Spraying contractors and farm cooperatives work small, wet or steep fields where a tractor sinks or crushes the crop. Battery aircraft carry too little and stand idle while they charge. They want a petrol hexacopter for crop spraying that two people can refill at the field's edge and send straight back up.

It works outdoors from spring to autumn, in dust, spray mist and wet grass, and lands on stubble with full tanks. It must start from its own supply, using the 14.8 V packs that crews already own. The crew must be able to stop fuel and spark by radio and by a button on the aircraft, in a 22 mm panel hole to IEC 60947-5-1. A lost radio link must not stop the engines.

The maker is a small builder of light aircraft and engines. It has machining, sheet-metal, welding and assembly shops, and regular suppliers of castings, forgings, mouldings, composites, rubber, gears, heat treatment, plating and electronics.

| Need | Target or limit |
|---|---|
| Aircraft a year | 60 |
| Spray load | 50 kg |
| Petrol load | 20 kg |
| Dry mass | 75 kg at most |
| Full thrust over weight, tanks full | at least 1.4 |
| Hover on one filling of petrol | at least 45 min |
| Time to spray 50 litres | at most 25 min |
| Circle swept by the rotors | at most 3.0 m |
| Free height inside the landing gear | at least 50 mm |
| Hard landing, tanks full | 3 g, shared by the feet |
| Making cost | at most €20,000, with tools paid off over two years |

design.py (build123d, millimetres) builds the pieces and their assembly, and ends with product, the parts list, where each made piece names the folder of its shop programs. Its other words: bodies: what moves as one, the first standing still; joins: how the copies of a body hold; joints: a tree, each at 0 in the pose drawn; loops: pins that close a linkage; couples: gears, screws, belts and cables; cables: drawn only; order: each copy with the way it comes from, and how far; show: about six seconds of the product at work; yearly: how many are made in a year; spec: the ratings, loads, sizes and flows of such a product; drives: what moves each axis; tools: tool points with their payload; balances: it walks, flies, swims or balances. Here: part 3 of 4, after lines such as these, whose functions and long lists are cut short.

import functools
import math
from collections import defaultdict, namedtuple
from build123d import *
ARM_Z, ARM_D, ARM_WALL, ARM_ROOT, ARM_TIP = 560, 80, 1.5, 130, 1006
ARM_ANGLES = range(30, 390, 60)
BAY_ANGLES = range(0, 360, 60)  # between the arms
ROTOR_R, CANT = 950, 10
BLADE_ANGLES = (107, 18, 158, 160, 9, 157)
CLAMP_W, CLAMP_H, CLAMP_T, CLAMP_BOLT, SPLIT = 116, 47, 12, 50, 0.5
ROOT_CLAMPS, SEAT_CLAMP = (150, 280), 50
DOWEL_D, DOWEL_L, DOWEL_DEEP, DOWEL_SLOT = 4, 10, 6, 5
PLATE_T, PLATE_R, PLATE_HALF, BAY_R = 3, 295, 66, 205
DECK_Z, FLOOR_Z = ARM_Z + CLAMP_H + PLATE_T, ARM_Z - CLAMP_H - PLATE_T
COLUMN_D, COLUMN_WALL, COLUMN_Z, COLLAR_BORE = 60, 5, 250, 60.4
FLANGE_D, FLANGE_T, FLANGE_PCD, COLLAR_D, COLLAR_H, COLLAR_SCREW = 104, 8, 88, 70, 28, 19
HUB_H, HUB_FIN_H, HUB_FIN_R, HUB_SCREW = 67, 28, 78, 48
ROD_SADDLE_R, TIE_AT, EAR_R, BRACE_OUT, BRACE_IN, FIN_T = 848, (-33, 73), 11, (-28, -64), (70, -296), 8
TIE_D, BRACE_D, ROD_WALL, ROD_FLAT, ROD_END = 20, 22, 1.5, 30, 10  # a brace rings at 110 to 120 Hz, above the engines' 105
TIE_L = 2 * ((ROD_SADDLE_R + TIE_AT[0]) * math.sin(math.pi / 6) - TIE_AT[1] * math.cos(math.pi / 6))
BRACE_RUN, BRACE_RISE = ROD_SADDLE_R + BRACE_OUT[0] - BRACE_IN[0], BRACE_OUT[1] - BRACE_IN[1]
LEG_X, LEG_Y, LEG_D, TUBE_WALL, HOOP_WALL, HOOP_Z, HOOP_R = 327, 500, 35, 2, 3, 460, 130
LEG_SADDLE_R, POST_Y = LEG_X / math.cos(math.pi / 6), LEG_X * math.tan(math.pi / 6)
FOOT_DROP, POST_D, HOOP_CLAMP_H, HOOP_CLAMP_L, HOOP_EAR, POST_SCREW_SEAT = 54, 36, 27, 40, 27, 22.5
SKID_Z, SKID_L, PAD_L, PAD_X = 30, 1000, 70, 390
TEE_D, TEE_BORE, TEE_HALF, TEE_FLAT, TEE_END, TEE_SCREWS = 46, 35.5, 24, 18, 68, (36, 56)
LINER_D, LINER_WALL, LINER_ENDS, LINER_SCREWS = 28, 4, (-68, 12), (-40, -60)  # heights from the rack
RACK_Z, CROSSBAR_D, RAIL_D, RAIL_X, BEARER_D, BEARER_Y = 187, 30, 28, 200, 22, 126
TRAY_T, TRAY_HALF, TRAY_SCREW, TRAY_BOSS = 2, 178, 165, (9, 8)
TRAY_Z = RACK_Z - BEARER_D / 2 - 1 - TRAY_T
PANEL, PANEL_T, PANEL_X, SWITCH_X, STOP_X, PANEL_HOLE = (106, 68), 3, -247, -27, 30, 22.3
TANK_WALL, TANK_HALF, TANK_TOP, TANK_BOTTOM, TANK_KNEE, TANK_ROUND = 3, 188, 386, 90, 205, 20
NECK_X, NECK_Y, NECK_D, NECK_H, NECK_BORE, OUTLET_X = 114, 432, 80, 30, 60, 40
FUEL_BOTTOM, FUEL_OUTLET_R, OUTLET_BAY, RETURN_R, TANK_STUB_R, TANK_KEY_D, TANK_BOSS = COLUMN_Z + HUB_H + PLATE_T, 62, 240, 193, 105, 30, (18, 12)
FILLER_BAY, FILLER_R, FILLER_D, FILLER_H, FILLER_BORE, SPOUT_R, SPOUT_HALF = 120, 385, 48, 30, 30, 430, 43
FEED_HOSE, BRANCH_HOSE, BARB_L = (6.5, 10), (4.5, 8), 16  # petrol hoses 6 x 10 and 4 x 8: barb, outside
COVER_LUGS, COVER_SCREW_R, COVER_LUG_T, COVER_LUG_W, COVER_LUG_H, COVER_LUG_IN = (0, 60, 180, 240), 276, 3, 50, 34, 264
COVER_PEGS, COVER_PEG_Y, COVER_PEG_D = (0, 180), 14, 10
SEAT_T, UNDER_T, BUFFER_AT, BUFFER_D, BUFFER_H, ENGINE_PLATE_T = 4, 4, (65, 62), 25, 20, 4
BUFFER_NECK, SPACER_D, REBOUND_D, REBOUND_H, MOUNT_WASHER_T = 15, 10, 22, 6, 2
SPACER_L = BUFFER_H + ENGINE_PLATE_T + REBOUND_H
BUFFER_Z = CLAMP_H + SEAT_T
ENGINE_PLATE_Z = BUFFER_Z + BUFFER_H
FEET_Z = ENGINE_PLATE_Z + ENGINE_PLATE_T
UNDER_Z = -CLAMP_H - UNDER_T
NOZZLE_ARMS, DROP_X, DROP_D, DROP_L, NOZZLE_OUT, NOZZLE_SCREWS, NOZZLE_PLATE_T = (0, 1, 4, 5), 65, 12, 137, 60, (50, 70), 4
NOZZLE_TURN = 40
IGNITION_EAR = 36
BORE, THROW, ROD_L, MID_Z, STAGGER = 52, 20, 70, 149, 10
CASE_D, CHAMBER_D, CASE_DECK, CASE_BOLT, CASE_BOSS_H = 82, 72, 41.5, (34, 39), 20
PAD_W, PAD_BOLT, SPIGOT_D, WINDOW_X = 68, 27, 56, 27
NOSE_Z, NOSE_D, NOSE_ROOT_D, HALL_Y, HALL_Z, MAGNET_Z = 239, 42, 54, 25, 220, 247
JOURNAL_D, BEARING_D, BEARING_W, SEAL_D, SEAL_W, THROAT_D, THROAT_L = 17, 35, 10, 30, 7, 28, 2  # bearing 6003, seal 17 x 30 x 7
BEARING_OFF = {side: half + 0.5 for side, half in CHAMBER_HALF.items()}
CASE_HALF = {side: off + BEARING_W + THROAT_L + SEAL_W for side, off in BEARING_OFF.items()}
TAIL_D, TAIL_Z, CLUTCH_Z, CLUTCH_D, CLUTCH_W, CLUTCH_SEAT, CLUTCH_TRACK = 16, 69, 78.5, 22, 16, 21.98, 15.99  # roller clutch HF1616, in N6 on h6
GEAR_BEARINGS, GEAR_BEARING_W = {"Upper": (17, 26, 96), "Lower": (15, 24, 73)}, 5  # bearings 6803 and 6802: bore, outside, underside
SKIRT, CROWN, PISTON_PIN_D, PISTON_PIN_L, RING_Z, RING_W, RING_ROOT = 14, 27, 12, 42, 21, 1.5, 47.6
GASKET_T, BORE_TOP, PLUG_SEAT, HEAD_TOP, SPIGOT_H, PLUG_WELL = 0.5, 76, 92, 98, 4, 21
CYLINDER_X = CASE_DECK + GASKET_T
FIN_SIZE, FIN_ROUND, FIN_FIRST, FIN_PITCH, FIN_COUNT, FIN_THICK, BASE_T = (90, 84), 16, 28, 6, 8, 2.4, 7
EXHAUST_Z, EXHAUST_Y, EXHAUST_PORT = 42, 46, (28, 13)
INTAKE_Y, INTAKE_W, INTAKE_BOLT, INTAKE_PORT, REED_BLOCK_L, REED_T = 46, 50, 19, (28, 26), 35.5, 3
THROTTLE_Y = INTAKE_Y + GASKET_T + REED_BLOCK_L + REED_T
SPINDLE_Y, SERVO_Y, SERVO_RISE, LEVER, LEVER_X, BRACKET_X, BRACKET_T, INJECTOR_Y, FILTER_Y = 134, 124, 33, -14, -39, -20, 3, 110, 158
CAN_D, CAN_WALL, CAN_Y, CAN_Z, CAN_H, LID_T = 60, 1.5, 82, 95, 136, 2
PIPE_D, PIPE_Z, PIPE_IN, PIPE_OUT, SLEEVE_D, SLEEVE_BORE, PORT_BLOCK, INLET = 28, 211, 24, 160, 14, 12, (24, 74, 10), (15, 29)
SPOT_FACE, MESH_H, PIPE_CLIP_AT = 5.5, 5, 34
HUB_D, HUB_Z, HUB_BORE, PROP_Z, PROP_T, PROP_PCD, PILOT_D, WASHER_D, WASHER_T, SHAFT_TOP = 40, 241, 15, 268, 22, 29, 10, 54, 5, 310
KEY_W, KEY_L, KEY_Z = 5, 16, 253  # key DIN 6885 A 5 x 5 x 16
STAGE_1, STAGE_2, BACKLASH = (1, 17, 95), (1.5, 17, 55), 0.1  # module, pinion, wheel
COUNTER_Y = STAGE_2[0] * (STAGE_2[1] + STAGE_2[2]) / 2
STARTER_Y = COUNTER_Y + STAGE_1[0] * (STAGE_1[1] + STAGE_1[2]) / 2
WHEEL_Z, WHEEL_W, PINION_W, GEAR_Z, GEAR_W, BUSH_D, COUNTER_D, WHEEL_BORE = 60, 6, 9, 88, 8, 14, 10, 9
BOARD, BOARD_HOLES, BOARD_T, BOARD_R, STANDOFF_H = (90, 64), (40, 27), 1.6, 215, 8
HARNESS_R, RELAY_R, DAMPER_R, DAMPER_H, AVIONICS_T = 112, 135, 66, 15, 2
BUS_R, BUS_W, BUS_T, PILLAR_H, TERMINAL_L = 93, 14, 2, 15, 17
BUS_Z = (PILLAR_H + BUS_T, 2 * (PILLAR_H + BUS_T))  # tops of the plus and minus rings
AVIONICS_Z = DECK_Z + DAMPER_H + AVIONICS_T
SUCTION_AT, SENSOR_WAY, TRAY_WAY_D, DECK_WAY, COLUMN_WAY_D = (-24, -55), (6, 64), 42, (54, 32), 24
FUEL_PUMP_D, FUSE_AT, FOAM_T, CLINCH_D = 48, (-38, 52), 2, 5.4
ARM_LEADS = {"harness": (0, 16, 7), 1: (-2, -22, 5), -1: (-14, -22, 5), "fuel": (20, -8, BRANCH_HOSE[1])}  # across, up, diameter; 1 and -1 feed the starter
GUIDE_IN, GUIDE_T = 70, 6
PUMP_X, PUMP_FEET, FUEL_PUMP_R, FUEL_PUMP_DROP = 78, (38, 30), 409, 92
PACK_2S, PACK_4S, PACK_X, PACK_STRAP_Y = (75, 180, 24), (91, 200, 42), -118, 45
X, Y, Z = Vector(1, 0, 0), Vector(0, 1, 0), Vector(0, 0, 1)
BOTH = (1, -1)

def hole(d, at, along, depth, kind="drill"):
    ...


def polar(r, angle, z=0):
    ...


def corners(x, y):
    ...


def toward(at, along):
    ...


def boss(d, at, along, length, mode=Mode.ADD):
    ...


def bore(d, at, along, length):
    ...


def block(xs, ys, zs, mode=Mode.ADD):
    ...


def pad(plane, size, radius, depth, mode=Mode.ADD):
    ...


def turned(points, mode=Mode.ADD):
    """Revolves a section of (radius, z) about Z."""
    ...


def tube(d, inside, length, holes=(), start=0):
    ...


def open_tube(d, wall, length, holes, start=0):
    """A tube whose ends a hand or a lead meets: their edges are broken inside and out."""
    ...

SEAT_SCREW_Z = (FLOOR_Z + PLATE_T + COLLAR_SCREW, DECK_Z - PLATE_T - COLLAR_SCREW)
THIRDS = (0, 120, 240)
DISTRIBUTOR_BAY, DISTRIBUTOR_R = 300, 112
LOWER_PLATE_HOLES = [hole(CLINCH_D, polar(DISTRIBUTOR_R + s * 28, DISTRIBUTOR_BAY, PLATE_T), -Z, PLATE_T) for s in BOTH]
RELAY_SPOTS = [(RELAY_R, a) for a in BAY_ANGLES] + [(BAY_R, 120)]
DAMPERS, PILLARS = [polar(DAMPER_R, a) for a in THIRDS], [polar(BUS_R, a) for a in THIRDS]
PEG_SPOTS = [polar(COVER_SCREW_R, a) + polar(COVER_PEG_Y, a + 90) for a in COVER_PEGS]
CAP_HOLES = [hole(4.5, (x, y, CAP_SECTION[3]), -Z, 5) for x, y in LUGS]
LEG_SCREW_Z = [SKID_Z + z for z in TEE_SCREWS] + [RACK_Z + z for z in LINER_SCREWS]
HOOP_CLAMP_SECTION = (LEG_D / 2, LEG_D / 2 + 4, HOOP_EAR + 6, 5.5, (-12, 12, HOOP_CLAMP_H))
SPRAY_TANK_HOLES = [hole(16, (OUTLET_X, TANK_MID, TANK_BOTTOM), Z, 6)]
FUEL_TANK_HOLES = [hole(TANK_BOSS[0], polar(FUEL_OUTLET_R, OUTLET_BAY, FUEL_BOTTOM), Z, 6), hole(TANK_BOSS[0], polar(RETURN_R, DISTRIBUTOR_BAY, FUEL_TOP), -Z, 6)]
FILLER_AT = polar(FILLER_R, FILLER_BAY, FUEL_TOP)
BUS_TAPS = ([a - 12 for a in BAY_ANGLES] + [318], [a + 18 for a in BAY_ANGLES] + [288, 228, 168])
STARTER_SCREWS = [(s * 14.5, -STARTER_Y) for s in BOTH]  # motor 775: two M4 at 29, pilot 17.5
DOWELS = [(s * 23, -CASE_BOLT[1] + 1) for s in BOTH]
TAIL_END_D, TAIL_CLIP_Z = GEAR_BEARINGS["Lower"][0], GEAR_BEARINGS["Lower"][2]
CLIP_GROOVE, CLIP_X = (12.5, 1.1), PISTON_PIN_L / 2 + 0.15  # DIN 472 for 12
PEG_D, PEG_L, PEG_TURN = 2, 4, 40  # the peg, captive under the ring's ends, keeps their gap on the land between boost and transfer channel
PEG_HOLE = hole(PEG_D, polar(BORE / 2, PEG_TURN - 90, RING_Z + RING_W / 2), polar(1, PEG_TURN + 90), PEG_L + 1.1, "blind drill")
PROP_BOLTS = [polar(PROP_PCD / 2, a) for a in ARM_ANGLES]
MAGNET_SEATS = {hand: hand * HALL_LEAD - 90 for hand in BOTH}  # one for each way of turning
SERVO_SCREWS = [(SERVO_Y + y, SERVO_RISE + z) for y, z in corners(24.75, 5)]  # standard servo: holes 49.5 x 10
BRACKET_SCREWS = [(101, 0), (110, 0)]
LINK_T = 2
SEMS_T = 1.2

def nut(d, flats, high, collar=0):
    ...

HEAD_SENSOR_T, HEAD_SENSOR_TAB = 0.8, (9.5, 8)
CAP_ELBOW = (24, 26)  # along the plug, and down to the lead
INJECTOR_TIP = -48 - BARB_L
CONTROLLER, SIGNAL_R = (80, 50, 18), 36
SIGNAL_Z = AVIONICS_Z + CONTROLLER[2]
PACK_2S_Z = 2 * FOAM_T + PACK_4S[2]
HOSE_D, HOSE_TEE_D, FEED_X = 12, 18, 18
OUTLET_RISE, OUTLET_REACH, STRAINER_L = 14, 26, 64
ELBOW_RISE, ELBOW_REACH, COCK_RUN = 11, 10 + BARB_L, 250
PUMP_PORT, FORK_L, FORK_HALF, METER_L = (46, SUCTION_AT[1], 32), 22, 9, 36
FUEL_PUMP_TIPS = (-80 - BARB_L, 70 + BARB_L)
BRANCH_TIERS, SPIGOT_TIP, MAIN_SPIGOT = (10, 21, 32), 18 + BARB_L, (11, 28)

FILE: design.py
def make_spray_pump():
    with BuildPart() as pump:
        pad(Plane.XY, (2 * PUMP_FEET[0] + 14, 2 * PUMP_FEET[1] + 14), 6, 5)
        boss(52, (0, 95, 30), -Y, 115)
        pad(Plane((0, -15, 32), x_dir=X, z_dir=-Y), (60, 58), 12, 55)
        for s in BOTH:
            port = (s * PUMP_PORT[0], *PUMP_PORT[1:])
            boss(20, port, -s * X, 20)
            bore(14, port, -s * X, 10)
        for x, y in corners(*PUMP_FEET):
            bore(4.5, (x, y, 0), Z, 5)
    return pump.part


def make_master_switch():
    with BuildPart() as switch:
        boss(44, (0, 0, 0), Z, 30)
        boss(22, (0, 0, 0), -Z, 14)
        block((-9, 9), (-3, 3), (-36, -14))
        for s in BOTH:
            boss(16, (s * 12, 0, 30), Z, 18)  # the studs in their rubber boots
    return switch.part


def make_switch_nut():
    return nut(22, 28, 4)


STOP_DEEP, STOP_TRAVEL = 47, 5


def make_stop_body():
    with BuildPart() as body:
        boss(29.5, (0, 0, 0), Z, 11)
        boss(22, (0, 0, 0), -Z, 13)
        bore(18.2, (0, 0, -STOP_TRAVEL), Z, 20)
    return body.part


def make_stop_head():
    with BuildPart() as head:
        boss(40, (0, 0, 20), Z, 19)
        fillet(head.edges().sort_by(Axis.Z)[-1], 9)
        boss(18, (0, 0, 0), Z, 20)
    return head.part


def make_stop_contacts():
    with BuildPart() as contacts:
        pad(Plane.XY.offset(-19), (29.5, 29.5), 2, 10)
        block((-10, 10), (-19, 19), (-STOP_DEEP, -19))
        bore(22, (0, 0, -13), Z, 4)
    return contacts.part


def make_ring_terminal():
    with BuildPart() as lug:
        add(tube(10, 4.3, 1))
        block((3, 9), (-3, 3), (0, 1))
        boss(7, (7, 0, 4), X, TERMINAL_L - 7)
    return lug.part


def make_cover_peg():
    r = COVER_PEG_D / 2
    with BuildPart() as peg:
        turned([(0, -12), (2.5, -12), (2.5, 0), (r, 0), (r, 5), (0.5, 17), (0, 17)])
    return peg.part


def standoff(high, stud, socket):
    with BuildPart() as post:
        add(nut(3, 5.5, high))
        boss(3, (0, 0, -stud), Z, stud + high - socket)
    return post.part


def make_standoff():
    return standoff(STANDOFF_H, 5, 6)


def make_bus_pillar():
    return standoff(PILLAR_H, 8, 8)


def make_engine_board():
    with BuildPart() as board:
        with BuildSketch():
            Rectangle(*BOARD)
            with Locations(*corners(*BOARD_HOLES)):
                Circle(1.6, mode=Mode.SUBTRACT)
        extrude(amount=BOARD_T)
    return board.part


# Dowels in the inner clamps clock the arm at its root, and the engine seat at either cant
ARM_HOLES = [hole(DOWEL_D + 0.1, polar(ARM_D / 2, a, r - ARM_ROOT), -polar(1, a), 3) for r, a in ((ROOT_CLAMPS[0], 0), *[(ROTOR_R - SEAT_CLAMP, s * CANT) for s in BOTH])]


def make_arm():
    return open_tube(ARM_D, ARM_WALL, ARM_TIP - ARM_ROOT, ARM_HOLES)


# ---------------------------------------------------------------- where each copy sits, in the order of assembly
PLACES, BODIES = defaultdict(list), defaultdict(list, frame=[])
JOINS, JOINTS, LOOPS, COUPLES, DRIVES, CABLES = [], [], [], [], [], []
HERE, FLIP = Location(), Rot(180, 0, 0)


def plane(origin, x, z):
    return Location(Plane(Vector(origin), x_dir=x, z_dir=z))


def point(frame, *at):
    return (frame * Pos(*at)).position


def heading(frame, way):
    return point(frame, *Vector(way)) - frame.position


def join(kind, some, others):
    JOINS.extend([a, b, kind] for a in some for b in others)


def pair(kind, some, others):
    JOINS.extend([a, b, kind] for a, b in zip(some, others))


class Bench:
    """A sub-assembly: places and directions are given in its frame."""

    def __init__(self, name, frame=HERE):
        self.name, self.frame, self.steps = name, frame, []

    def copy(self, piece, place, body=None):
        PLACES[piece].append(self.frame * place)
        name = f"{piece}-{len(PLACES[piece])}"
        if body:
            BODIES[body].append(name)
        return name

    def step(self, names, way=Z, travel=60, **words):
        self.steps.append({"put": names, **(words or {"from": heading(self.frame, way), "travel": travel})} if self.steps else {"put": names})
        return names

    def put(self, piece, *places, body=None, **how):
        return self.step([self.copy(piece, place, body) for place in places or [HERE]], **how)

    def fasten(self, piece, spots, way=Z, body=None):
        """Screws or nuts that bear at the spots and come from that way."""
        length = piece.rpartition("x")[2]
        return self.put(piece, *[toward(at, way) for at in spots], way=way, travel=int(length) + 3 if length.isdigit() else 18, body=body)

    def clinch(self, sheet, spots, way):
        join("press", self.fasten("Clinch nut", spots, way), sheet)

    def clip(self, hose, spigot, tips, way):
        piece = "Feed clip" if hose == FEED_HOSE else "Branch clip"
        join("clamp", self.put(piece, *[plane(tip, X if abs(way.Z) > 0.5 else Z.cross(way), way) for tip in tips], way=way, travel=BARB_L), spigot)

    def take(self, other, way=Z, travel=100, **words):
        first = not self.steps
        self.steps.append({"group": other.name, "steps": other.steps})
        self.steps.append({"put": ["@" + other.name], **({} if first else words or {"from": heading(other.frame, way), "travel": travel})})

    def hinge(self, name, on, at, axis=Z, **words):
        JOINTS.append({"name": name, "type": "hinge", "on": on, "moves": name, "at": point(self.frame, *at), "axis": heading(self.frame, axis), **words})


HANDS = [(-1) ** k for k in range(6)]
ARMS = [Pos(0, 0, ARM_Z) * Rot(0, 0, a) for a in ARM_ANGLES]
SEATS = [arm * Pos(ROTOR_R, 0, 0) * Rot(hand * CANT, 0, 0) for arm, hand in zip(ARMS, HANDS)]
UNITS = [seat * Rot(0, 0, 90 + 90 * hand) for seat, hand in zip(SEATS, HANDS)]  # each engine leans toward its air filter
TIE_R = (ROD_SADDLE_R + TIE_AT[0]) * math.cos(math.pi / 6) + TIE_AT[1] / 2
TIES = {a: Rot(0, 0, a) * Pos(TIE_R, 0, ARM_Z - SPLIT + ROD_WALL) * Rot(0, 0, 90) for a in BAY_ANGLES}
DROPS = {k: Pos(point(SEATS[k], DROP_X, 0, UNDER_Z)) * Rot(0, 0, ARM_ANGLES[k]) for k in NOZZLE_ARMS}
NOZZLES = {k: DROPS[k] * Rot(0, 0, -HANDS[k] * NOZZLE_TURN) for k in NOZZLE_ARMS}
HOSE_SIDES, HOSE_TEE_X, HOSE_DROP = ((60, 1), (300, -1)), 232, (TIE_D + HOSE_TEE_D) / 2
FEED_TIES = [(r, ARM_Z + BRACE_IN[1] + (r - BRACE_IN[0]) * BRACE_RISE / BRACE_RUN) for r in (300, 430, 520)]  # radius and height along a brace
RAIL_TIES = (170, 350)
SIDES = [HERE, Rot(0, 0, 180)]
LEG_ARMS, PUMP_ARM = (0, 2, 3, 5), 4
PANEL_FACE = plane((PANEL_X, LEG_Y + PANEL_T / 2, RACK_Z + (CROSSBAR_D + PANEL[1]) / 2), X, Y)
HOOP_SPOTS = [Pos(x, y, HOOP_Z) * Rot(0, 0, 90) for x, y in corners(LEG_X, POST_Y)]
DISTRIBUTOR = Rot(0, 0, DISTRIBUTOR_BAY) * Pos(DISTRIBUTOR_R, 0, FLOOR_Z + PLATE_T)
COCK, RETURN = (plane(h.at - TANK_BOSS[1] * h.along, polar(1, run), -h.along) for h, run in zip(FUEL_TANK_HOLES, (COCK_RUN, DISTRIBUTOR_BAY)))
TANK_OUTLET = plane(SPRAY_TANK_HOLES[0].at, -Y, -Z)


def landing_frame():
    b = Bench("landing frame")
    rails = b.put("Rail", plane((-RAIL_X, 0, RACK_Z), Y, X))
    bearers = b.put("Bearer", *[plane((0, s * BEARER_Y, RACK_Z), X, -Y) for s in BOTH], way=X)
    rails = rails + b.put("Rail", plane((RAIL_X, 0, RACK_Z), Y, X), way=X)
    join("weld", bearers, rails)  # TIG fillets
    for s, bearer in zip(BOTH, bearers):
        join("weld", b.put("Tray boss", *[Pos(sx * TRAY_SCREW, s * BEARER_Y, TRAY_Z + TRAY_T) for sx in BOTH], way=-Z), [bearer])
    for s in BOTH:
        join("weld", b.put("Crossbar", plane((0, s * LEG_Y, RACK_Z), -s * Z, X), way=s * Y), rails)
    join("weld", b.put("Switch panel", PANEL_FACE * Pos(0, 0, -PANEL_T)), ["Crossbar-1"])
    for sx in BOTH:
        b.put("Rack tee", *[plane((sx * LEG_X, s * LEG_Y, RACK_Z), sx * s * Z, -sx * X) for s in BOTH], way=sx * X)
    b.put("Hoop", *[Pos(s * LEG_X, 0, 0) for s in BOTH], travel=170)
    liner_y = LEG_Y + (LEG_D - LINER_D) / 2 - HOOP_WALL
    b.put("Leg liner", *[plane((sx * LEG_X, s * liner_y, RACK_Z), s * X, Z) for sx, s in corners(1, 1)], way=-Z, travel=170)
    b.put("Foot tee", *[plane((sx * LEG_X, s * LEG_Y, SKID_Z), s * X, Z) for sx, s in corners(1, 1)], way=-Z)
    b.put("Skid", *[plane((0, s * LEG_Y, SKID_Z), -s * Z, X) for s in BOTH], way=X, travel=SKID_L)
    for s in BOTH:
        pads = b.put("Ground pad", *[toward((s * PAD_X, sy * LEG_Y, SKID_Z), X) for sy in BOTH], way=s * X, travel=160)
        pair("glue", pads, ["Skid-1", "Skid-2"])
        for piece, out in (("Cap screw M5x55", s), ("Lock nut M5", -s)):
            b.fasten(piece, [(sx * LEG_X, s * LEG_Y + out * TEE_D / 2, z) for sx in BOTH for z in (SKID_Z, RACK_Z)], out * Y)
        b.fasten("Button screw M5x8", [(sx * LEG_X, s * (LEG_Y + LEG_D / 2), z) for sx in BOTH for z in LEG_SCREW_Z]
                 + [(sx * (LEG_X - z), s * (LEG_Y + CROSSBAR_D / 2), RACK_Z) for sx in BOTH for z in TEE_SCREWS], s * Y)
    switch, stop, behind = PANEL_FACE * Pos(SWITCH_X, 0, 0), PANEL_FACE * Pos(STOP_X, 0, 0), Pos(0, 0, -PANEL_T) * FLIP
    b.put("Master switch", switch * behind, way=-Y)
    button = b.step([b.copy("Stop body", stop), b.copy("Stop head", stop, "stop button")], Y)
    b.put("Switch nut", switch, way=Y)
    b.put("Switch nut", stop * behind, way=-Y)
    b.put("Stop contacts", stop, way=-Y)
    JOINTS.append({"name": "stop button", "type": "slide", "on": "frame", "moves": "stop button", "at": stop.position, "axis": -Y, "range": [0, STOP_TRAVEL], "holds_by": button})

    tray = Bench("pump tray", Pos(0, 0, TRAY_Z + TRAY_T))
    plate = tray.put("Pump tray", Pos(0, 0, -TRAY_T))
    tray.clinch(plate, [(PUMP_X + x, y, -TRAY_T) for x, y in corners(*PUMP_FEET)], -Z)
    tray.clinch(plate, [(0, s * 26, 0) for s in BOTH], Z)
    join("press", tray.put("Tray grommet", Pos(*SUCTION_AT, 0), Pos(*SENSOR_WAY, 0)), plate)
    tray.put("Spray pump", Pos(PUMP_X, 0, 0))
    tray.fasten("Cap screw M4x10", [(PUMP_X + x, y, 5) for x, y in corners(*PUMP_FEET)])
    tray.put("Flow meter", plane((PUMP_X + PUMP_PORT[0], *PUMP_PORT[1:]), Y, X), way=X, travel=12)
    for s in BOTH:
        tray.put("Pump fork", plane((PUMP_X + s * PUMP_PORT[0] + METER_L * (s > 0), *PUMP_PORT[1:]), Y, s * X), way=s * X, travel=12)
    tray.put("Height sensor", Pos(0, 0, -TRAY_T) * FLIP, way=-Z)
    tray.fasten("Button screw M4x8", [(0, s * 26, -TRAY_T - 3) for s in BOTH], -Z)
    join("glue", tray.put("Main fuse", Pos(*FUSE_AT, 0)) + tray.put("Large pad", Pos(PACK_X, 0, 0)), plate)  # adhesive tape
    b.take(tray, -Z)
    b.fasten("Button screw M4x8", [(x, y, TRAY_Z) for x, y in corners(TRAY_SCREW, BEARER_Y)], -Z)

    for n, side in enumerate(SIDES, 1):
        tank = Bench(f"spray tank {n}", side)
        shell = tank.put("Spray tank")
        grommet = tank.put("Tank grommet", TANK_OUTLET, way=-Z)
        join("press", grommet, shell + tank.put("Tank outlet", TANK_OUTLET, way=-Z))
        tank.put("Line strainer", TANK_OUTLET * toward((OUTLET_REACH, 0, OUTLET_RISE), X), way=-Y, travel=12)
        join("weld", tank.put("Tank neck", *[Pos(s * NECK_X, NECK_Y, TANK_TOP) for s in BOTH]), shell)
        tank.put("Tank cap", Pos(-NECK_X, NECK_Y, TANK_TOP + NECK_H))
        tank.put("Vented cap", Pos(NECK_X, NECK_Y, TANK_TOP + NECK_H))
        tank.put("Breather", Pos(NECK_X, NECK_Y, TANK_TOP + NECK_H + 5))
        b.take(tank, travel=400)
        join("tie", b.put("Tank strap", side, in_place="wound"), shell + [f"Crossbar-{n}", f"Bearer-{n}"])
    return b


def brace(b, arm):
    ends, aside = [Vector(BRACE_IN[0], 0, BRACE_IN[1]), Vector(ROD_SADDLE_R + BRACE_OUT[0], 0, BRACE_OUT[1])], heading(arm, -Y)
    inner, outer = (point(arm, *(end - ROD_WALL * Y)) for end in ends)
    b.put("Brace", arm * plane((ends[0] + ends[1]) / 2, ends[1] - ends[0], -Y), path=[10 * aside, 800 * heading(arm, X) - 6 * aside])
    b.put("Cap screw M5x10", toward(inner, aside), path=[15 * aside, -20 * Z, math.copysign(700, inner.X) * X])
    b.fasten("Cap screw M5x10", [outer], aside)


def star_frame():
    b = Bench("star frame")
    column = b.put("Column", Pos(0, 0, COLUMN_Z))
    b.put("Plate seat", Pos(0, 0, FLOOR_Z + PLATE_T), travel=110)
    b.put("Plate seat", Pos(0, 0, DECK_Z - PLATE_T) * FLIP)
    for a in THIRDS:
        b.fasten("Button screw M5x10", [polar(COLLAR_D / 2, a, z) for z in SEAT_SCREW_Z], polar(1, a))
        out = polar(1, a + 60)
        join("press", b.put("Column grommet", toward(out * COLUMN_D / 2 + ARM_Z * Z, out), way=out, travel=15), column)
    floor = Bench("floor", Pos(0, 0, FLOOR_Z))
    floor.clinch(floor.put("Lower plate"), [h.at - PLATE_T * Z for h in LOWER_PLATE_HOLES], -Z)
    b.take(floor, -Z, 280)
    b.fasten("Button screw M5x10", [polar(FLANGE_PCD / 2, a, FLOOR_Z) for a in ARM_ANGLES], -Z)
    distributor = b.put("Fuel distributor", DISTRIBUTOR)
    b.fasten("Button screw M4x8", [h.at + (FLOOR_Z + 3) * Z for h in LOWER_PLATE_HOLES])
    b.clip(FEED_HOSE, distributor, [point(DISTRIBUTOR, SPIGOT_TIP, s * MAIN_SPIGOT[0], MAIN_SPIGOT[1]) for s in BOTH], heading(DISTRIBUTOR, X))
    for s in BOTH:
        b.clip(BRANCH_HOSE, distributor, [point(DISTRIBUTOR, 0, s * SPIGOT_TIP, z) for z in BRANCH_TIERS], heading(DISTRIBUTOR, s * Y))
    spots = [arm * Pos(r, 0, 0) for r in ROOT_CLAMPS for arm in ARMS]
    lower = b.put("Clamp half", *[spot * FLIP for spot in spots])
    pair("press", b.put("Dowel", *[spot * Pos(0, 0, -CLAMP_H) for spot in spots[:6]]), lower)
    arms = []
    for n, arm in enumerate(ARMS, 1):
        boom = Bench(f"arm {n}", arm)
        arms += boom.put("Arm", plane((ARM_ROOT, 0, 0), -Z, X))
        for r, s in ((ARM_ROOT + GUIDE_IN, -1), (ARM_TIP - GUIDE_IN - GUIDE_T, 1)):
            join("press", boom.put("Lead guide", plane((r, 0, 0), Y, X), way=s * X, travel=80), arms[-1:])
        b.take(boom, travel=60)
    for halves in (lower, b.put("Clamp half", *spots)):
        pair("clamp", halves, arms)

    deck = Bench("deck", Pos(0, 0, DECK_Z))
    sheet = deck.put("Upper plate", Pos(0, 0, -PLATE_T))
    deck.clinch(sheet, [polar(r + 22, a, -PLATE_T) for r, a in RELAY_SPOTS], -Z)
    join("press", deck.put("Deck grommet", *[Rot(0, 0, a) * Pos(HARNESS_R, 0, 0) for a in ARM_ANGLES]), sheet)
    deck.put("Tray damper", *[Pos(p) for p in DAMPERS])
    deck.fasten("Button screw M4x8", [p - PLATE_T * Z for p in DAMPERS], -Z)
    deck.fasten("Cover peg", PEG_SPOTS)
    deck.fasten("Lock nut M5", [p - PLATE_T * Z for p in PEG_SPOTS], -Z)
    b.take(deck)
    b.fasten("Button screw M5x10", [polar(FLANGE_PCD / 2, a, DECK_Z) for a in ARM_ANGLES])
    b.fasten("Cap screw M5x110", [point(spot, 0, s * CLAMP_BOLT, CLAMP_H + PLATE_T) for spot in spots for s in BOTH])
    b.fasten("Lock nut M5", [point(spot, 0, s * CLAMP_BOLT, -CLAMP_H - PLATE_T) for spot in spots for s in BOTH], -Z)

    tank = Bench("fuel tank")
    shell = tank.put("Fuel tank")
    for h, piece, place in zip(FUEL_TANK_HOLES, ("Fuel cock", "Fuel elbow"), (COCK, RETURN)):
        join("weld", tank.put("Tank boss", toward(h.at, -h.along), way=-h.along), shell)
        tank.clip(FEED_HOSE, tank.put(piece, place, way=-h.along), [point(place, ELBOW_REACH, 0, ELBOW_RISE)], heading(place, X))
    join("weld", tank.put("Fuel neck", Pos(FILLER_AT)), shell)
    tank.put("Fuel cap", Pos(FILLER_AT + FILLER_H * Z))
    b.take(tank, -Z, 400)
    b.put("Tank seat", Pos(0, 0, COLUMN_Z + HUB_H), way=-Z, travel=80)
    b.put("Brace hub", Pos(0, 0, COLUMN_Z), way=-Z, travel=80)
    join("press", b.put("Mouth grommet", toward((0, 0, COLUMN_Z), -Z), way=-Z), column)
    for a in THIRDS:
        b.fasten("Button screw M5x10", [polar(COLLAR_D / 2, a, COLUMN_Z + HUB_SCREW)], polar(1, a))

    for piece, r, which in (("Leg saddle", LEG_SADDLE_R, (*LEG_ARMS, PUMP_ARM)), ("Rod saddle", ROD_SADDLE_R, range(6))):
        spots = [ARMS[k] * Pos(r, 0, 0) for k in which]
        pair("clamp", b.put("Saddle cap", *spots) + b.put(piece, *[spot * FLIP for spot in spots], way=-Z), 2 * [arms[k] for k in which])
        b.fasten("Cap screw M4x12", [point(spot, *h.at) for spot in spots for h in CAP_HOLES])
    b.put("Tie", *TIES.values())
    b.fasten("Cap screw M5x10", [point(tie, s * TIE_L / 2, 0, ROD_WALL) for tie in TIES.values() for s in BOTH])

    pump = Bench("fuel pump", ARMS[PUMP_ARM] * plane((FUEL_PUMP_R, 0, -FUEL_PUMP_DROP), Y, X))
    motor = pump.put("Fuel pump")
    strainer = pump.put("Fuel filter", way=-Z)
    for spigot, tip, way in zip((strainer, motor), FUEL_PUMP_TIPS, (-Z, Z)):
        pump.clip(FEED_HOSE, spigot, [tip * Z], way)
    join("clamp", b.put("Pump clamp", ARMS[PUMP_ARM] * Pos(LEG_SADDLE_R, 0, -FUEL_PUMP_DROP), way=-Z), motor)
    b.take(pump, travel=120)
    b.put("Leg post", *[spot * Pos(0, 0, HOOP_CLAMP_H) for spot in HOOP_SPOTS], way=-Z)
    for n, spot in enumerate(HOOP_SPOTS, 1):
        clamp = Bench(f"hoop clamp {n}", spot)
        clamp.put("Hoop clamp")
        clamp.fasten("Cap screw M4x16", [(0, s * HOOP_EAR, HOOP_CLAMP_SECTION[3]) for s in BOTH])
        b.take(clamp, -Z)
    b.fasten("Button screw M8x35", [point(spot, 0, 0, POST_SCREW_SEAT) for spot in HOOP_SPOTS], -Z)
    for k in (1, 4):  # these two lie in the tanks' grooves
        brace(b, ARMS[k])
    return b


def crankshaft(n, frame, angle):
    rotor, turn = f"rotor {n}", Pos(0, 0, MID_Z) * Rot(0, 0, angle)
    b = Bench(f"crankshaft {n}", frame)
    b.hinge(rotor, "frame", (0, 0, MID_Z))
    web = b.put("Centre web", turn, body=rotor)
    throw, reach = polar(THROW, angle), piston_reach(angle)
    for side, bank, letter, half in zip((-1, 1), SIDES, "ab", ("Lower crank", "Upper crank")):
        name = f"rod {n}{letter}"
        rod = Bench(name, frame * bank * plane(throw + (MID_Z + side * STAGGER) * Z, reach * X - throw, Z))
        rod.put("Connecting rod", body=name)
        for end, x in (("Big end", 0), ("Small end", ROD_L)):
            rod.put(f"{end} needles", Pos(x, 0, 0), body=name)
        rod.hinge(name, rotor, (0, 0, 0))
        LOOPS.append({"between": [name, f"piston {n}{letter}"], "at": point(rod.frame, ROD_L, 0, 0), "axis": heading(frame, Z)})
        b.take(rod, side * Z, 40)
        join("press", web, b.put(half, turn, body=rotor, way=side * Z))
    return b


def piston_reach(angle):
    throw = polar(THROW, angle)
    return throw.X + math.sqrt(ROD_L ** 2 - throw.Y ** 2)


HALVES = {1: "Upper", -1: "Lower"}


def crank_bearing(b, n, side, z, way, travel=60):
    place = toward((0, 0, z), side * Z)
    rings = b.step([b.copy("Bearing outer ring", place), b.copy("Bearing inner ring", place, f"rotor {n}")], way, travel)
    pair("press", rings, [f"{HALVES[side]} crankcase-{n}", f"{HALVES[side]} crank-{n}"])  # retaining compound holds the outer ring once the case is hot


def case_half(n, frame, side):
    b = Bench(f"{HALVES[side].lower()} case {n}", frame * Pos(0, 0, MID_Z))
    b.put(f"{HALVES[side]} crankcase")
    crank_bearing(b, n, side, side * BEARING_OFF[side], -side * Z)
    return b

def silencer(name, frame, piece, port_z):
    b = Bench(name, frame * Pos(CYLINDER_X + EXHAUST_Z, CAN_Y, 0))
    shell = b.put(piece, Pos(0, 0, CAN_Z))
    join("press", b.put("Exhaust mesh", Pos(0, 0, port_z + INLET[1] / 2), travel=90), shell)
    sleeves = b.put("Bolt sleeve", *[toward((0, EXHAUST_Y - CAN_Y, port_z + s * PAD_BOLT), Y) for s in BOTH], way=Y, travel=75)
    flange = b.put("Port flange", plane((0, EXHAUST_Y - CAN_Y, port_z), X, Y), way=-Y)
    pipe = b.put("Tail pipe", toward((0, PIPE_IN, PIPE_Z), Y), way=Y)
    lids = b.put("Can lid", Pos(0, 0, CAN_Z + CAN_H)) + b.put("Can lid", Pos(0, 0, CAN_Z - LID_T), way=-Z)
    join("weld", flange + sleeves + pipe + lids, shell)  # TIG
    join("clamp", b.put("Pipe clip", plane((0, PIPE_CLIP_AT, PIPE_Z), X, Y), way=Y, travel=PIPE_OUT), pipe)
    return b


def power_unit(k):
    n, frame, angle = k + 1, UNITS[k], BLADE_ANGLES[k]
    rotor, turn = f"rotor {n}", Rot(0, 0, angle)
    b = Bench(f"power unit {n}", frame)
    b.take(case_half(n, frame, -1))
    join("press", b.put("Dowel", *[Pos(x, y, MID_Z - DOWEL_L / 2) for x, y in DOWELS]), [f"Lower crankcase-{n}"])
    b.take(crankshaft(n, frame, angle))
    b.take(case_half(n, frame, 1), travel=180)  # a film of flange sealant on the split and on each gasket is left out
    b.fasten("Cap screw M5x30", [(x, y, MID_Z + CASE_BOSS_H) for x, y in corners(*CASE_BOLT)])
    # The seals follow the crank, so that a sleeve through each open throat backs the inner ring while its journal is pressed in.
    for side, word in HALVES.items():
        join("press", b.put("Shaft seal", toward((0, 0, MID_Z + side * CASE_HALF[side]), -side * Z), way=side * Z, travel=130), [f"{word} crankcase-{n}"])
    crank_bearing(b, n, 1, NOSE_Z - BEARING_W, Z, 90)  # by a sleeve on both rings, with a bar under the upper web through the open decks

    for side, bank, letter in zip((-1, 1), SIDES, "ab"):
        name, b.frame = f"piston {n}{letter}", frame * bank * plane((CYLINDER_X, 0, MID_Z + side * STAGGER), -Z, X)
        reach = piston_reach(angle)
        at = reach - CYLINDER_X
        piston = b.put("Piston", Pos(0, 0, at), body=name)
        b.put("Piston pin", toward((0, 0, at), X), body=name, way=-X)
        b.put("Pin clip", *[toward((s * CLIP_X, 0, at), s * X) for s in BOTH], body=name, in_place="opened")
        b.put("Ring peg", toward(PEG_HOLE.at + PEG_HOLE.depth * PEG_HOLE.along + at * Z, -PEG_HOLE.along), body=name, way=-PEG_HOLE.along, travel=8)
        b.put("Piston ring", Pos(0, 0, at + RING_Z) * Rot(0, 0, PEG_TURN), body=name, in_place="opened")
        JOINTS.append({"name": name, "type": "slide", "on": "frame", "moves": name, "at": point(b.frame, 0, 0, at), "axis": heading(b.frame, Z),
                       "range": [ROD_L - THROW - reach, ROD_L + THROW - reach]})
        b.put("Base gasket", Pos(0, 0, -GASKET_T), travel=90)
        cylinder = b.put("Cylinder", travel=90)
        b.put("Cap screw M5x16", *[Pos(x, y, BASE_T) for x, y in corners(PAD_BOLT, PAD_BOLT)], travel=110)
        seat = Pos(0, 0, PLUG_SEAT)
        if side == HANDS[k]:  # the outer cylinder
            b.put("Head sensor", seat)
            seat *= Pos(0, 0, HEAD_SENSOR_T)
        plug = b.put("Spark plug", seat)
        join("press", b.put("Plug cap", seat), plug)
    b.frame = frame
    # Hover with all tanks full, 158 kg, takes 12.7 N m at 5470 rpm, and the rated 12 from 149 kg down; full throttle gives 6300 rpm and 345 N.
    DRIVES.append({"joint": rotor, "by": cylinder + piston, "rated": 12, "peak": 17, "speed": 38000, "brake": False})

    starter, counter, gear, mesh = f"starter {n}", f"countershaft {n}", f"crank gear {n}", Rot(0, 0, 90)
    wheel = Bench(gear, frame)
    last = wheel.put("Crank gear", mesh, body=gear)
    join("press", wheel.put("Roller clutch", Pos(0, 0, CLUTCH_Z), body=gear), last)
    for (word, (_, _, z)), way in zip(GEAR_BEARINGS.items(), (Z, -Z)):
        rings = wheel.step([wheel.copy(f"{word} gear outer ring", Pos(0, 0, z), gear), wheel.copy(f"{word} gear inner ring", Pos(0, 0, z), rotor)], way)
        pair("press", rings, last + [f"Lower crank-{n}"])
    b.take(wheel, -Z, 40)
    b.put("Circlip", Pos(0, 0, TAIL_CLIP_Z - 1.05), body=rotor, in_place="opened")
    base = Bench(f"engine plate {n}", frame)
    plate = base.put("Engine plate", Pos(0, 0, ENGINE_PLATE_Z))
    join("press", base.put("Countershaft bush", Pos(0, -COUNTER_Y, 0)), plate)
    shaft = base.put("Countershaft", Pos(0, -COUNTER_Y, 0) * mesh, body=counter)
    motor = base.step([base.copy("Starter motor", Pos(0, -STARTER_Y, FEET_Z)), base.copy("Starter rotor", Pos(0, -STARTER_Y, FEET_Z), starter)])
    base.fasten("Cap screw M4x10", [(x, y, ENGINE_PLATE_Z) for x, y in STARTER_SCREWS], -Z)
    mounts = [Pos(x, y, BUFFER_Z) for x, y in corners(*BUFFER_AT)]
    base.put("Engine buffer", *mounts, way=-Z)
    base.put("Mount spacer", *mounts, way=-Z)
    base.put("Rebound ring", *[Pos(x, y, FEET_Z) for x, y in corners(*BUFFER_AT)])
    base.put("Mount washer", *[mount * Pos(0, 0, SPACER_L) for mount in mounts])
    base.fasten("Button screw M6x16", [point(mount, 0, 0, SPACER_L + MOUNT_WASHER_T) for mount in mounts])
    b.take(base, -Z)
    b.fasten("Button screw M6x16", [(x, y, ENGINE_PLATE_Z) for x, y in corners(*CASE_BOLT)], -Z)
    first = b.put("Starter wheel", Pos(0, -COUNTER_Y, WHEEL_Z) * mesh, body=counter, way=-Z)
    pinion = b.put("Starter pinion", Pos(0, -STARTER_Y, WHEEL_Z - 1.5) * mesh, body=starter, way=-Z)
    pair("press", first + pinion, shaft + motor[1:])
    b.hinge(starter, "frame", (0, -STARTER_Y, FEET_Z))
    b.hinge(counter, "frame", (0, -COUNTER_Y, FEET_Z))
    # The roller clutch, turned over in the clockwise engines, drives the crank until the engine fires.
    b.hinge(gear, "frame", (0, 0, GEAR_Z))
    COUPLES.append({"follows": counter, "drive": starter, "ratio": -STAGE_1[1] / STAGE_1[2], "between": first + pinion})
    COUPLES.append({"follows": gear, "drive": counter, "ratio": -STAGE_2[1] / STAGE_2[2], "between": last + shaft})
    DRIVES.append({"joint": starter, "by": motor, "rated": 0.15, "peak": 0.8, "speed": 90000, "brake": False})

    throttle, butterfly, link, b.frame = f"throttle {n}", f"butterfly {n}", f"link {n}", frame * Pos(0, 0, MID_Z)
    ears = BRACKET_X - BRACKET_T
    b.put("Intake gasket", plane((0, INTAKE_Y, 0), X, Y), way=Y)
    b.put("Reed block", plane((0, INTAKE_Y + GASKET_T, 0), X, Y), way=Y)
    b.put("Reed valve", plane((0, THROTTLE_Y - REED_T, 0), X, Y), way=Y)
    b.step([b.copy("Throttle body", HERE), b.copy("Throttle butterfly", HERE, butterfly)], Y)
    b.fasten("Cap screw M4x50", [(x, THROTTLE_Y + 5, z) for x, z in corners(INTAKE_BOLT, INTAKE_BOLT)], Y)
    b.clip(BRANCH_HOSE, b.put("Injector", Pos(0, INJECTOR_Y, 0), way=-Z, travel=14), [(0, INJECTOR_Y, INJECTOR_TIP)], -Z)
    b.fasten("Cap screw M4x10", [(0, INJECTOR_Y + 16, -27)], -Z)
    b.put("Servo bracket", plane((ears, 0, 0), Y, X))
    b.fasten("Button screw M4x8", [(ears, y, z) for y, z in BRACKET_SCREWS], -X)
    servo = b.step([b.copy("Servo case", HERE), b.copy("Servo horn", HERE, throttle)], -X, 28)
    b.fasten("Cap screw M3x6", [(ears - 2.5, y, z) for y, z in SERVO_SCREWS], -X)
    b.put("Throttle link", plane((LEVER_X - LINK_T - 0.1, SPINDLE_Y + LEVER, 0), Y, X), body=link, way=-X, travel=10)
    for body, z in ((butterfly, 0), (throttle, SERVO_RISE)):
        b.fasten("Link screw", [(LEVER_X, SPINDLE_Y + LEVER, z)], -X, body)
    b.hinge(throttle, "frame", (ears, SPINDLE_Y, SERVO_RISE), X, range=[-40, 40])
    b.hinge(butterfly, "frame", (0, SPINDLE_Y, 0), X)
    b.hinge(link, throttle, (LEVER_X - 1, SPINDLE_Y + LEVER, SERVO_RISE), X)
    LOOPS.append({"between": [link, butterfly], "at": point(b.frame, LEVER_X - 1, SPINDLE_Y + LEVER, 0), "axis": heading(frame, X)})
    DRIVES.append({"joint": throttle, "by": servo, "rated": 0.35, "peak": 1, "speed": 400, "brake": False})
    collar = b.put("Filter collar", toward((0, FILTER_Y, 0), Y), way=Y)
    join("clamp", collar, [f"Throttle body-{n}"])
    join("glue", b.put("Air filter", toward((0, FILTER_Y, 0), Y), way=Y), collar)

    for side, bank, letter, piece in zip((-1, 1), SIDES, "ab", ("Low port can", "High port can")):
        b.frame, port_z = frame * bank, MID_Z + side * STAGGER
        b.put("Exhaust gasket", plane((CYLINDER_X + EXHAUST_Z, EXHAUST_Y, port_z), X, Y), way=Y)
        b.take(silencer(f"silencer {n}{letter}", b.frame, piece, port_z), Y, 60)
        b.put("Silencer screw", *[toward((CYLINDER_X + EXHAUST_Z, EXHAUST_Y + SPOT_FACE + SEMS_T, port_z + s * PAD_BOLT), Y) for s in BOTH], way=Y, travel=85)
    b.frame = frame
    b.put("Key", turn * plane((HUB_BORE / 2 - 3, 0, KEY_Z), Z, X), body=rotor, way=polar(1, angle), travel=10)
    hub = b.put("Propeller hub", turn, body=rotor, travel=80)
    join("press", hub, [f"Upper crank-{n}"])  # shrunk on hot, drawn off by the propeller's bolt holes
    out = polar(1, angle + MAGNET_SEATS[HANDS[k]])
    join("glue", b.put("Magnet", toward(out * (HUB_D / 2 - 3.3) + MAGNET_Z * Z, out), body=rotor, way=out, travel=10), hub)
    b.put("Hall sensor", way=-Y, travel=15)
    b.fasten("Cap screw M3x8", [(0, -HALL_Y - 3, HALL_Z)], -Y)
    return b


def arm_end(b, k):
    b.frame = SEATS[k]
    spots = [Pos(s * SEAT_CLAMP, 0, 0) for s in BOTH]
    for turn, way in ((HERE, Z), (FLIP, -Z)):
        halves = b.put("Clamp half", *[spot * turn for spot in spots], way=way)
        pair("clamp", halves, [f"Arm-{k + 1}"])
    join("press", b.put("Dowel", Pos(-SEAT_CLAMP, 0, -CLAMP_H), way=-Z, travel=15), halves[1:])
    b.put("Seat plate", Pos(0, 0, CLAMP_H))
    b.fasten("Cap screw M5x110", [(x, y, BUFFER_Z) for x, y in corners(SEAT_CLAMP, CLAMP_BOLT)])
    under = Bench(f"under plate {k + 1}", SEATS[k] * Pos(0, 0, UNDER_Z))
    under.put("Under plate")
    under.put("Ignition box", Rot(0, 180, 0), way=-Z)
    under.fasten("Button screw M4x8", [(0, s * IGNITION_EAR, -3) for s in BOTH], -Z)
    if k in NOZZLE_ARMS:
        drop = Bench(f"nozzle {k + 1}", NOZZLES[k])
        low = -DROP_L - NOZZLE_PLATE_T
        drop.put("Nozzle plate", Pos(0, 0, low))
        drop.put("Nozzle rod", Rot(0, 0, 90 + (NOZZLE_TURN - 90) * HANDS[k]))
        drop.fasten("Button screw M5x12", [(0, 0, low)], -Z)
        drop.put("Nozzle body", Pos(NOZZLE_OUT, 0, low), way=-Z)
        drop.fasten("Button screw M4x12", [(x, 0, -DROP_L) for x in NOZZLE_SCREWS])
        drop.put("Nozzle tip", Pos(NOZZLE_OUT, 0, low), way=-Z)
        under.take(drop, -Z, 30)
        under.fasten("Button screw M5x12", [(DROP_X, 0, UNDER_T)])
    b.take(under, -Z, 40)
    b.fasten("Lock nut M5", [(x, y, UNDER_Z) for x, y in corners(SEAT_CLAMP, CLAMP_BOLT)], -Z)
    b.take(power_unit(k))
    b.fasten("Button screw M6x16", [(x, y, CLAMP_H) for x, y in corners(*BUFFER_AT)], -Z)
    b.put("Starter plug", Pos(*STARTER_PLUG_AT), way=X)
    b.frame, rotor = UNITS[k] * Rot(0, 0, BLADE_ANGLES[k]), f"rotor {k + 1}"
    top = PROP_Z + PROP_T + WASHER_T
    b.put("Propeller CCW" if HANDS[k] > 0 else "Propeller CW", Pos(0, 0, PROP_Z), body=rotor)
    b.put("Propeller washer", Pos(0, 0, PROP_Z + PROP_T), body=rotor)
    b.fasten("Shaft nut", [(0, 0, top)], body=rotor)
    b.fasten("Cap screw M5x40", [p + top * Z for p in PROP_BOLTS], body=rotor)
    b.frame = HERE


STARTER_PLUG_AT, MAST_AT = (98, -22, -84), (32, 46)
BAYS = {a: Pos(0, 0, DECK_Z) * Rot(0, 0, a) for a in BAY_ANGLES}


def electrics(b):
    deck = ["Upper plate-1"]
    boards = [Rot(0, 0, a) * Pos(BOARD_R, 0, DECK_Z) for a in ARM_ANGLES]
    b.fasten("Standoff", [point(board, x, y, 0) for board in boards for x, y in corners(*BOARD_HOLES)])
    b.put("Engine board", *[board * Pos(0, 0, STANDOFF_H) for board in boards])
    b.fasten("Cap screw M3x6", [point(board, x, y, STANDOFF_H + BOARD_T) for board in boards for x, y in corners(*BOARD_HOLES)])
    b.put("Relay", *[BAYS[a] * Pos(r, 0, 0) for r, a in RELAY_SPOTS[:6]])
    b.put("Stop relay", *[BAYS[a] * Pos(r, 0, 0) for r, a in RELAY_SPOTS[6:]])
    b.fasten("Button screw M4x8", [polar(r + 22, a, DECK_Z + 3) for r, a in RELAY_SPOTS])
    for piece, a in (("Avionics regulator", 0), ("Voltage regulator", 60), ("Pump controller", 240), ("Fuse block", 300)):
        join("glue", b.put(piece, BAYS[a] * Pos(BAY_R + 10, 0, 0)), deck)  # foam tape
    for word, top, taps in zip(("plus", "minus"), BUS_Z, BUS_TAPS):
        b.fasten("Bus pillar", [p + (DECK_Z + top - BUS_T - PILLAR_H) * Z for p in PILLARS])
        bus = Bench(f"{word} ring", Pos(0, 0, DECK_Z + top))
        bus.clinch(bus.put("Bus ring", Pos(0, 0, -BUS_T)), [polar(BUS_R, a, -BUS_T) for a in taps], -Z)
        bus.put("Ring terminal", *[Rot(0, 0, a) * Pos(BUS_R, 0, 0) for a in taps])
        bus.fasten("Button screw M4x6", [polar(BUS_R, a, 1) for a in taps])
        b.take(bus)
    b.fasten("Cap screw M3x8", [p + (DECK_Z + BUS_Z[1]) * Z for p in PILLARS])
    tray = b.put("Avionics tray", Pos(0, 0, DECK_Z + DAMPER_H))
    b.fasten("Button screw M4x6", [p + AVIONICS_Z * Z for p in DAMPERS])
    for piece, x, y in (("Flight controller", 0, 0), ("Radio receiver", 12, -48), ("Satellite receiver", *MAST_AT)):
        join("glue", b.put(piece, Pos(x, y, AVIONICS_Z)), tray)  # foam tape
    join("glue", b.put("Signal hub", Pos(0, 0, SIGNAL_Z)), ["Flight controller-1"])
    bed = Pos(PACK_X, 0, TRAY_Z + TRAY_T)  # the packs slide in over the rail
    main = Bench("main battery", bed)
    pack = main.put("Main battery", Pos(0, 0, FOAM_T) * SIDES[1])
    join("glue", main.put("Small pad", Pos(0, 0, PACK_2S_Z - FOAM_T)), pack)
    b.take(main, path=[26 * Z, -500 * X])
    pack = pack + b.put("Control battery", bed * Pos(0, 0, PACK_2S_Z) * SIDES[1], way=-X, travel=500)
    join("tie", b.put("Long strap", *[bed * Pos(0, s * PACK_STRAP_Y, 0) for s in BOTH], in_place="threaded"), pack + ["Pump tray-1"])


def aircraft():
    b = landing_frame()
    b.take(star_frame(), travel=350)
    b.put("Hoop clamp", *[spot * FLIP for spot in HOOP_SPOTS], way=-Z)
    b.fasten("Lock nut M4", [point(spot, 0, s * HOOP_EAR, -HOOP_CLAMP_SECTION[3]) for spot in HOOP_SPOTS for s in BOTH], -Z)
    for k in LEG_ARMS:
        brace(b, ARMS[k])
    for k in range(6):
        arm_end(b, k)
    electrics(b)
    for a, s in HOSE_SIDES:
        rod = [f"Tie-{a // 60 + 1}"]
        fitting = b.put("Hose tee", TIES[a] * Pos(s * HOSE_TEE_X, 0, -HOSE_DROP), way=-Z, travel=20)
        join("tie", b.put("Tee tie", *[TIES[a] * Pos(s * HOSE_TEE_X + x, 0, 0) for x in (-12, 12)], in_place="tied"), rod + fitting)
        join("tie", b.put("Hose tie", *[TIES[a] * Pos(s * x, 0, 0) for x in (295, 100, -105, -270)], in_place="tied"), rod)
        spots = [plane((0, s * r, z), (0, -BRACE_RUN, -s * BRACE_RISE), (0, -s * BRACE_RISE, BRACE_RUN)) for r, z in FEED_TIES]
        join("tie", b.put("Brace tie", *spots, in_place="tied"), [f"Brace-{1 if s > 0 else 2}"])
    join("tie", b.put("Rail tie", *[plane((-RAIL_X, y, RACK_Z), -Y, Z) for y in RAIL_TIES], in_place="tied"), ["Rail-1"])
    top = Bench("cover")
    shell = top.put("Cover")
    join("clamp", top.put("Edge trim", way=-Z, in_place="wound"), shell)
    for a in COVER_LUGS:
        foot = Bench(f"cover lug {a}", BAYS[a])
        lug = foot.put("Cover lug")
        foot.clinch(lug, [(COVER_SCREW_R, 0, COVER_LUG_T)], Z)
        top.take(foot, -Z, 150)
        join("glue", lug, shell)  # bonded with the cover standing on its pegs
    b.take(top, travel=260)
    for a in COVER_LUGS:
        b.put("Button screw M4x8", toward(polar(COVER_SCREW_R, a, DECK_Z - PLATE_T), -Z), path=[-112 * Z, polar(1100, a)])
    return b


# Every screw without a lock nut is set with medium thread locker, which no join lists
ORDER = aircraft().steps


# ---------------------------------------------------------------- hoses and leads
def lead(d, finish, *runs):
    """A cable through runs of (frame, point, point, ...)."""
    points = [point(frame, *at) for frame, *spots in runs for at in spots]
    legs = [(b - a).normalized() for a, b in zip(points, points[1:])]
    ways = [(a + b).normalized() for a, b in zip(legs[:1] + legs, legs + legs[-1:])]
    CABLES.append({"d": d, "finish": finish, "through": [["frame", at, way] for at, way in zip(points, ways)]})


RED, DARK, BLUE = "#d8281e plastic", "black rubber", "#19a7d8 plastic"


def engine_leads(k):
    arm, seat, unit, out = ARMS[k], SEATS[k], UNITS[k], -HANDS[k]  # out: the seat's y of the intake side
    bay, hub, deck = BAYS[60 * k], Pos(0, 0, ARM_Z), DECK_Z - ARM_Z
    cap_x, board_top = CYLINDER_X + PLUG_SEAT + CAP_ELBOW[0], deck + STANDOFF_H + BOARD_T + 1

    def through_arm(which):
        return arm, *[(r, *ARM_LEADS[which][:2]) for r in (ARM_ROOT + 10, ARM_ROOT + GUIDE_IN, ARM_TIP - GUIDE_IN, ARM_TIP)]

    lead(7, DARK, (seat, (41, -14 * out, UNDER_Z - 12), (72, -26 * out, -66), (112, -52 * out, -48), (150, -36 * out, 20), (cap_x, 0, 85), (cap_x, 0, MID_Z - out * STAGGER - CAP_ELBOW[1])))
    lead(7, DARK, (seat, (41, 14 * out, UNDER_Z - 12), (66, 32 * out, -66), (52, 72 * out, -72), (-30, 86 * out, -48), (-125, 62 * out, 30), (-cap_x, 6 * out, 88),
                   (-cap_x, 0, MID_Z + out * STAGGER - CAP_ELBOW[1])))

    knot = (84, 0, 20)
    fork = (BOARD_R - 50, 20, deck + 36)
    for x in (-28, -14, 2, 18):  # the harness fans out to J4, J5, J6 and J7
        lead(3, DARK, (arm, (BOARD_R + x, 25, board_top), (BOARD_R + x - 1, 25, board_top + 12), (BOARD_R + x - 12, 23, deck + 35), fork))
    lead(7, DARK, (arm, fork, (135, 6, deck + 32), (HARNESS_R - 5, 0, deck + 2), (114, 0, 26)), through_arm("harness"), (seat, knot))
    lead(4, DARK, (seat, knot, (100, -16 * out, 40), (86, -40 * out, 80), (32, -56 * out, 112), (14, -58 * out, 175), (0, -42 * out, 225), (0, -(HALL_Y + 5) * out, MAGNET_Z - 3)))
    lead(4, DARK, (seat, knot, (100, 30 * out, 26), (84, 98 * out, 46)), (unit, (14 + 24 * out, 134, 88), (36, 128, 130), (30, 126, 170), (4, SERVO_Y, MID_Z + SERVO_RISE)))
    lead(3, DARK, (seat, knot, (96, 32 * out, 18), (76, 98 * out, 38)), (unit, (33 + 13 * out, 122, 74), (34, 114, 102), (18, INJECTOR_Y, MID_Z - 39)))
    lead(3, DARK, (unit, (36, 128, 130), (38, SPINDLE_Y, MID_Z - 7), (8 - BRACKET_X, SPINDLE_Y, MID_Z)))  # throttle position
    tab = Vector(CYLINDER_X + PLUG_SEAT + HEAD_SENSOR_TAB[1], HEAD_SENSOR_TAB[0], MID_Z - out * STAGGER)
    lead(2, DARK, (seat, knot, (112, 8, 40), (146, 14, 88), tab + (7, 5, -14), tab))  # head temperature
    lead(4, DARK, (seat, knot, (102, 8, 0), (96, 14, -50), (66, 14, -78), (50, 5, -68), (41, 0, UNDER_Z - 12)))

    px, py, pz = STARTER_PLUG_AT
    for s, finish in zip(BOTH, (RED, DARK)):
        start = (bay, (RELAY_R - 20, 7, 13), (108, 24, 10)) if s > 0 else (HERE, *to_bus(1, k)[:0:-1], polar(122, 60 * k + 23, DECK_Z + 22))
        x = s * STARTER_SCREWS[0][0]  # every other engine is turned round on its seat, which crosses these leads
        lead(ARM_LEADS[s][2], finish, start, (arm, (HARNESS_R - 5 * s, -9, deck + 2), (HARNESS_R - 5 * s, -12, 8 - 4 * s)), through_arm(s),
             (seat, (px - 8, py + 5 * s + 10, -32), *[(px, py + 5 * s, pz + z) for z in (24, 17, -17)]))
        lead(ARM_LEADS[s][2], DARK, (seat, (px, py + 5 * s, pz - 17), (px - 10, py + 5 * s - 20 * out, pz - 32 - 3 * s), (62 + 3 * s, -92 * out, -66), (34 + 3 * s, -136 * out, 30),
              (22 + 3 * s, -142 * out, 130), (x / 2 + 8, -130 * out, 164), (x, -STARTER_Y * out, FEET_Z + 75)))

    side, tier = ((1, 1), (1, 2), (-1, 2), (-1, 1), (-1, 0), (1, 0))[k]
    z = FLOOR_Z + PLATE_T + BRANCH_TIERS[tier] - ARM_Z
    ring = [polar(104, DISTRIBUTOR_BAY + side * a, z) for a in range(35, 60 * tier + 20, 30)]
    lead(BRANCH_HOSE[1], DARK, (DISTRIBUTOR, (0, side * SPIGOT_TIP, BRANCH_TIERS[tier])), (hub, *ring), through_arm("fuel"),
         (seat, (88, 10 + 22 * out, -14), (74, 84 * out, -6), (20, 110 * out, 34), (0, INJECTOR_Y * out, 68), (0, INJECTOR_Y * out, MID_Z + INJECTOR_TIP)))

    for y, turn in ((15, 5), (-3, 0)):  # J1 and J2
        lead(3.5, DARK, (arm, (BOARD_R - 38, y, board_top), (BOARD_R - 44, y - 3, deck + 42), (140, 2 * turn, deck + 54)), to_hub(ARM_ANGLES[k] + turn))
    lead(3, RED, (arm, (BOARD_R - 38, -15, board_top), (BOARD_R - 44, -26, deck + 34)), (bay, (RELAY_R + 6, 18, 42), (RELAY_R, 6, 26)))


def to_hub(angle):
    return HERE, polar(BUS_R, angle, SIGNAL_Z + 14), polar(SIGNAL_R, angle, SIGNAL_Z + 11)


def to_bus(ring, tap):
    """A lead's last run, into its ring terminal on the plus (0) or minus (1) ring."""
    return HERE, *[polar(BUS_R + TERMINAL_L + out, BUS_TAPS[ring][tap], DECK_Z + BUS_Z[ring] + 4) for out in (8, 0)]
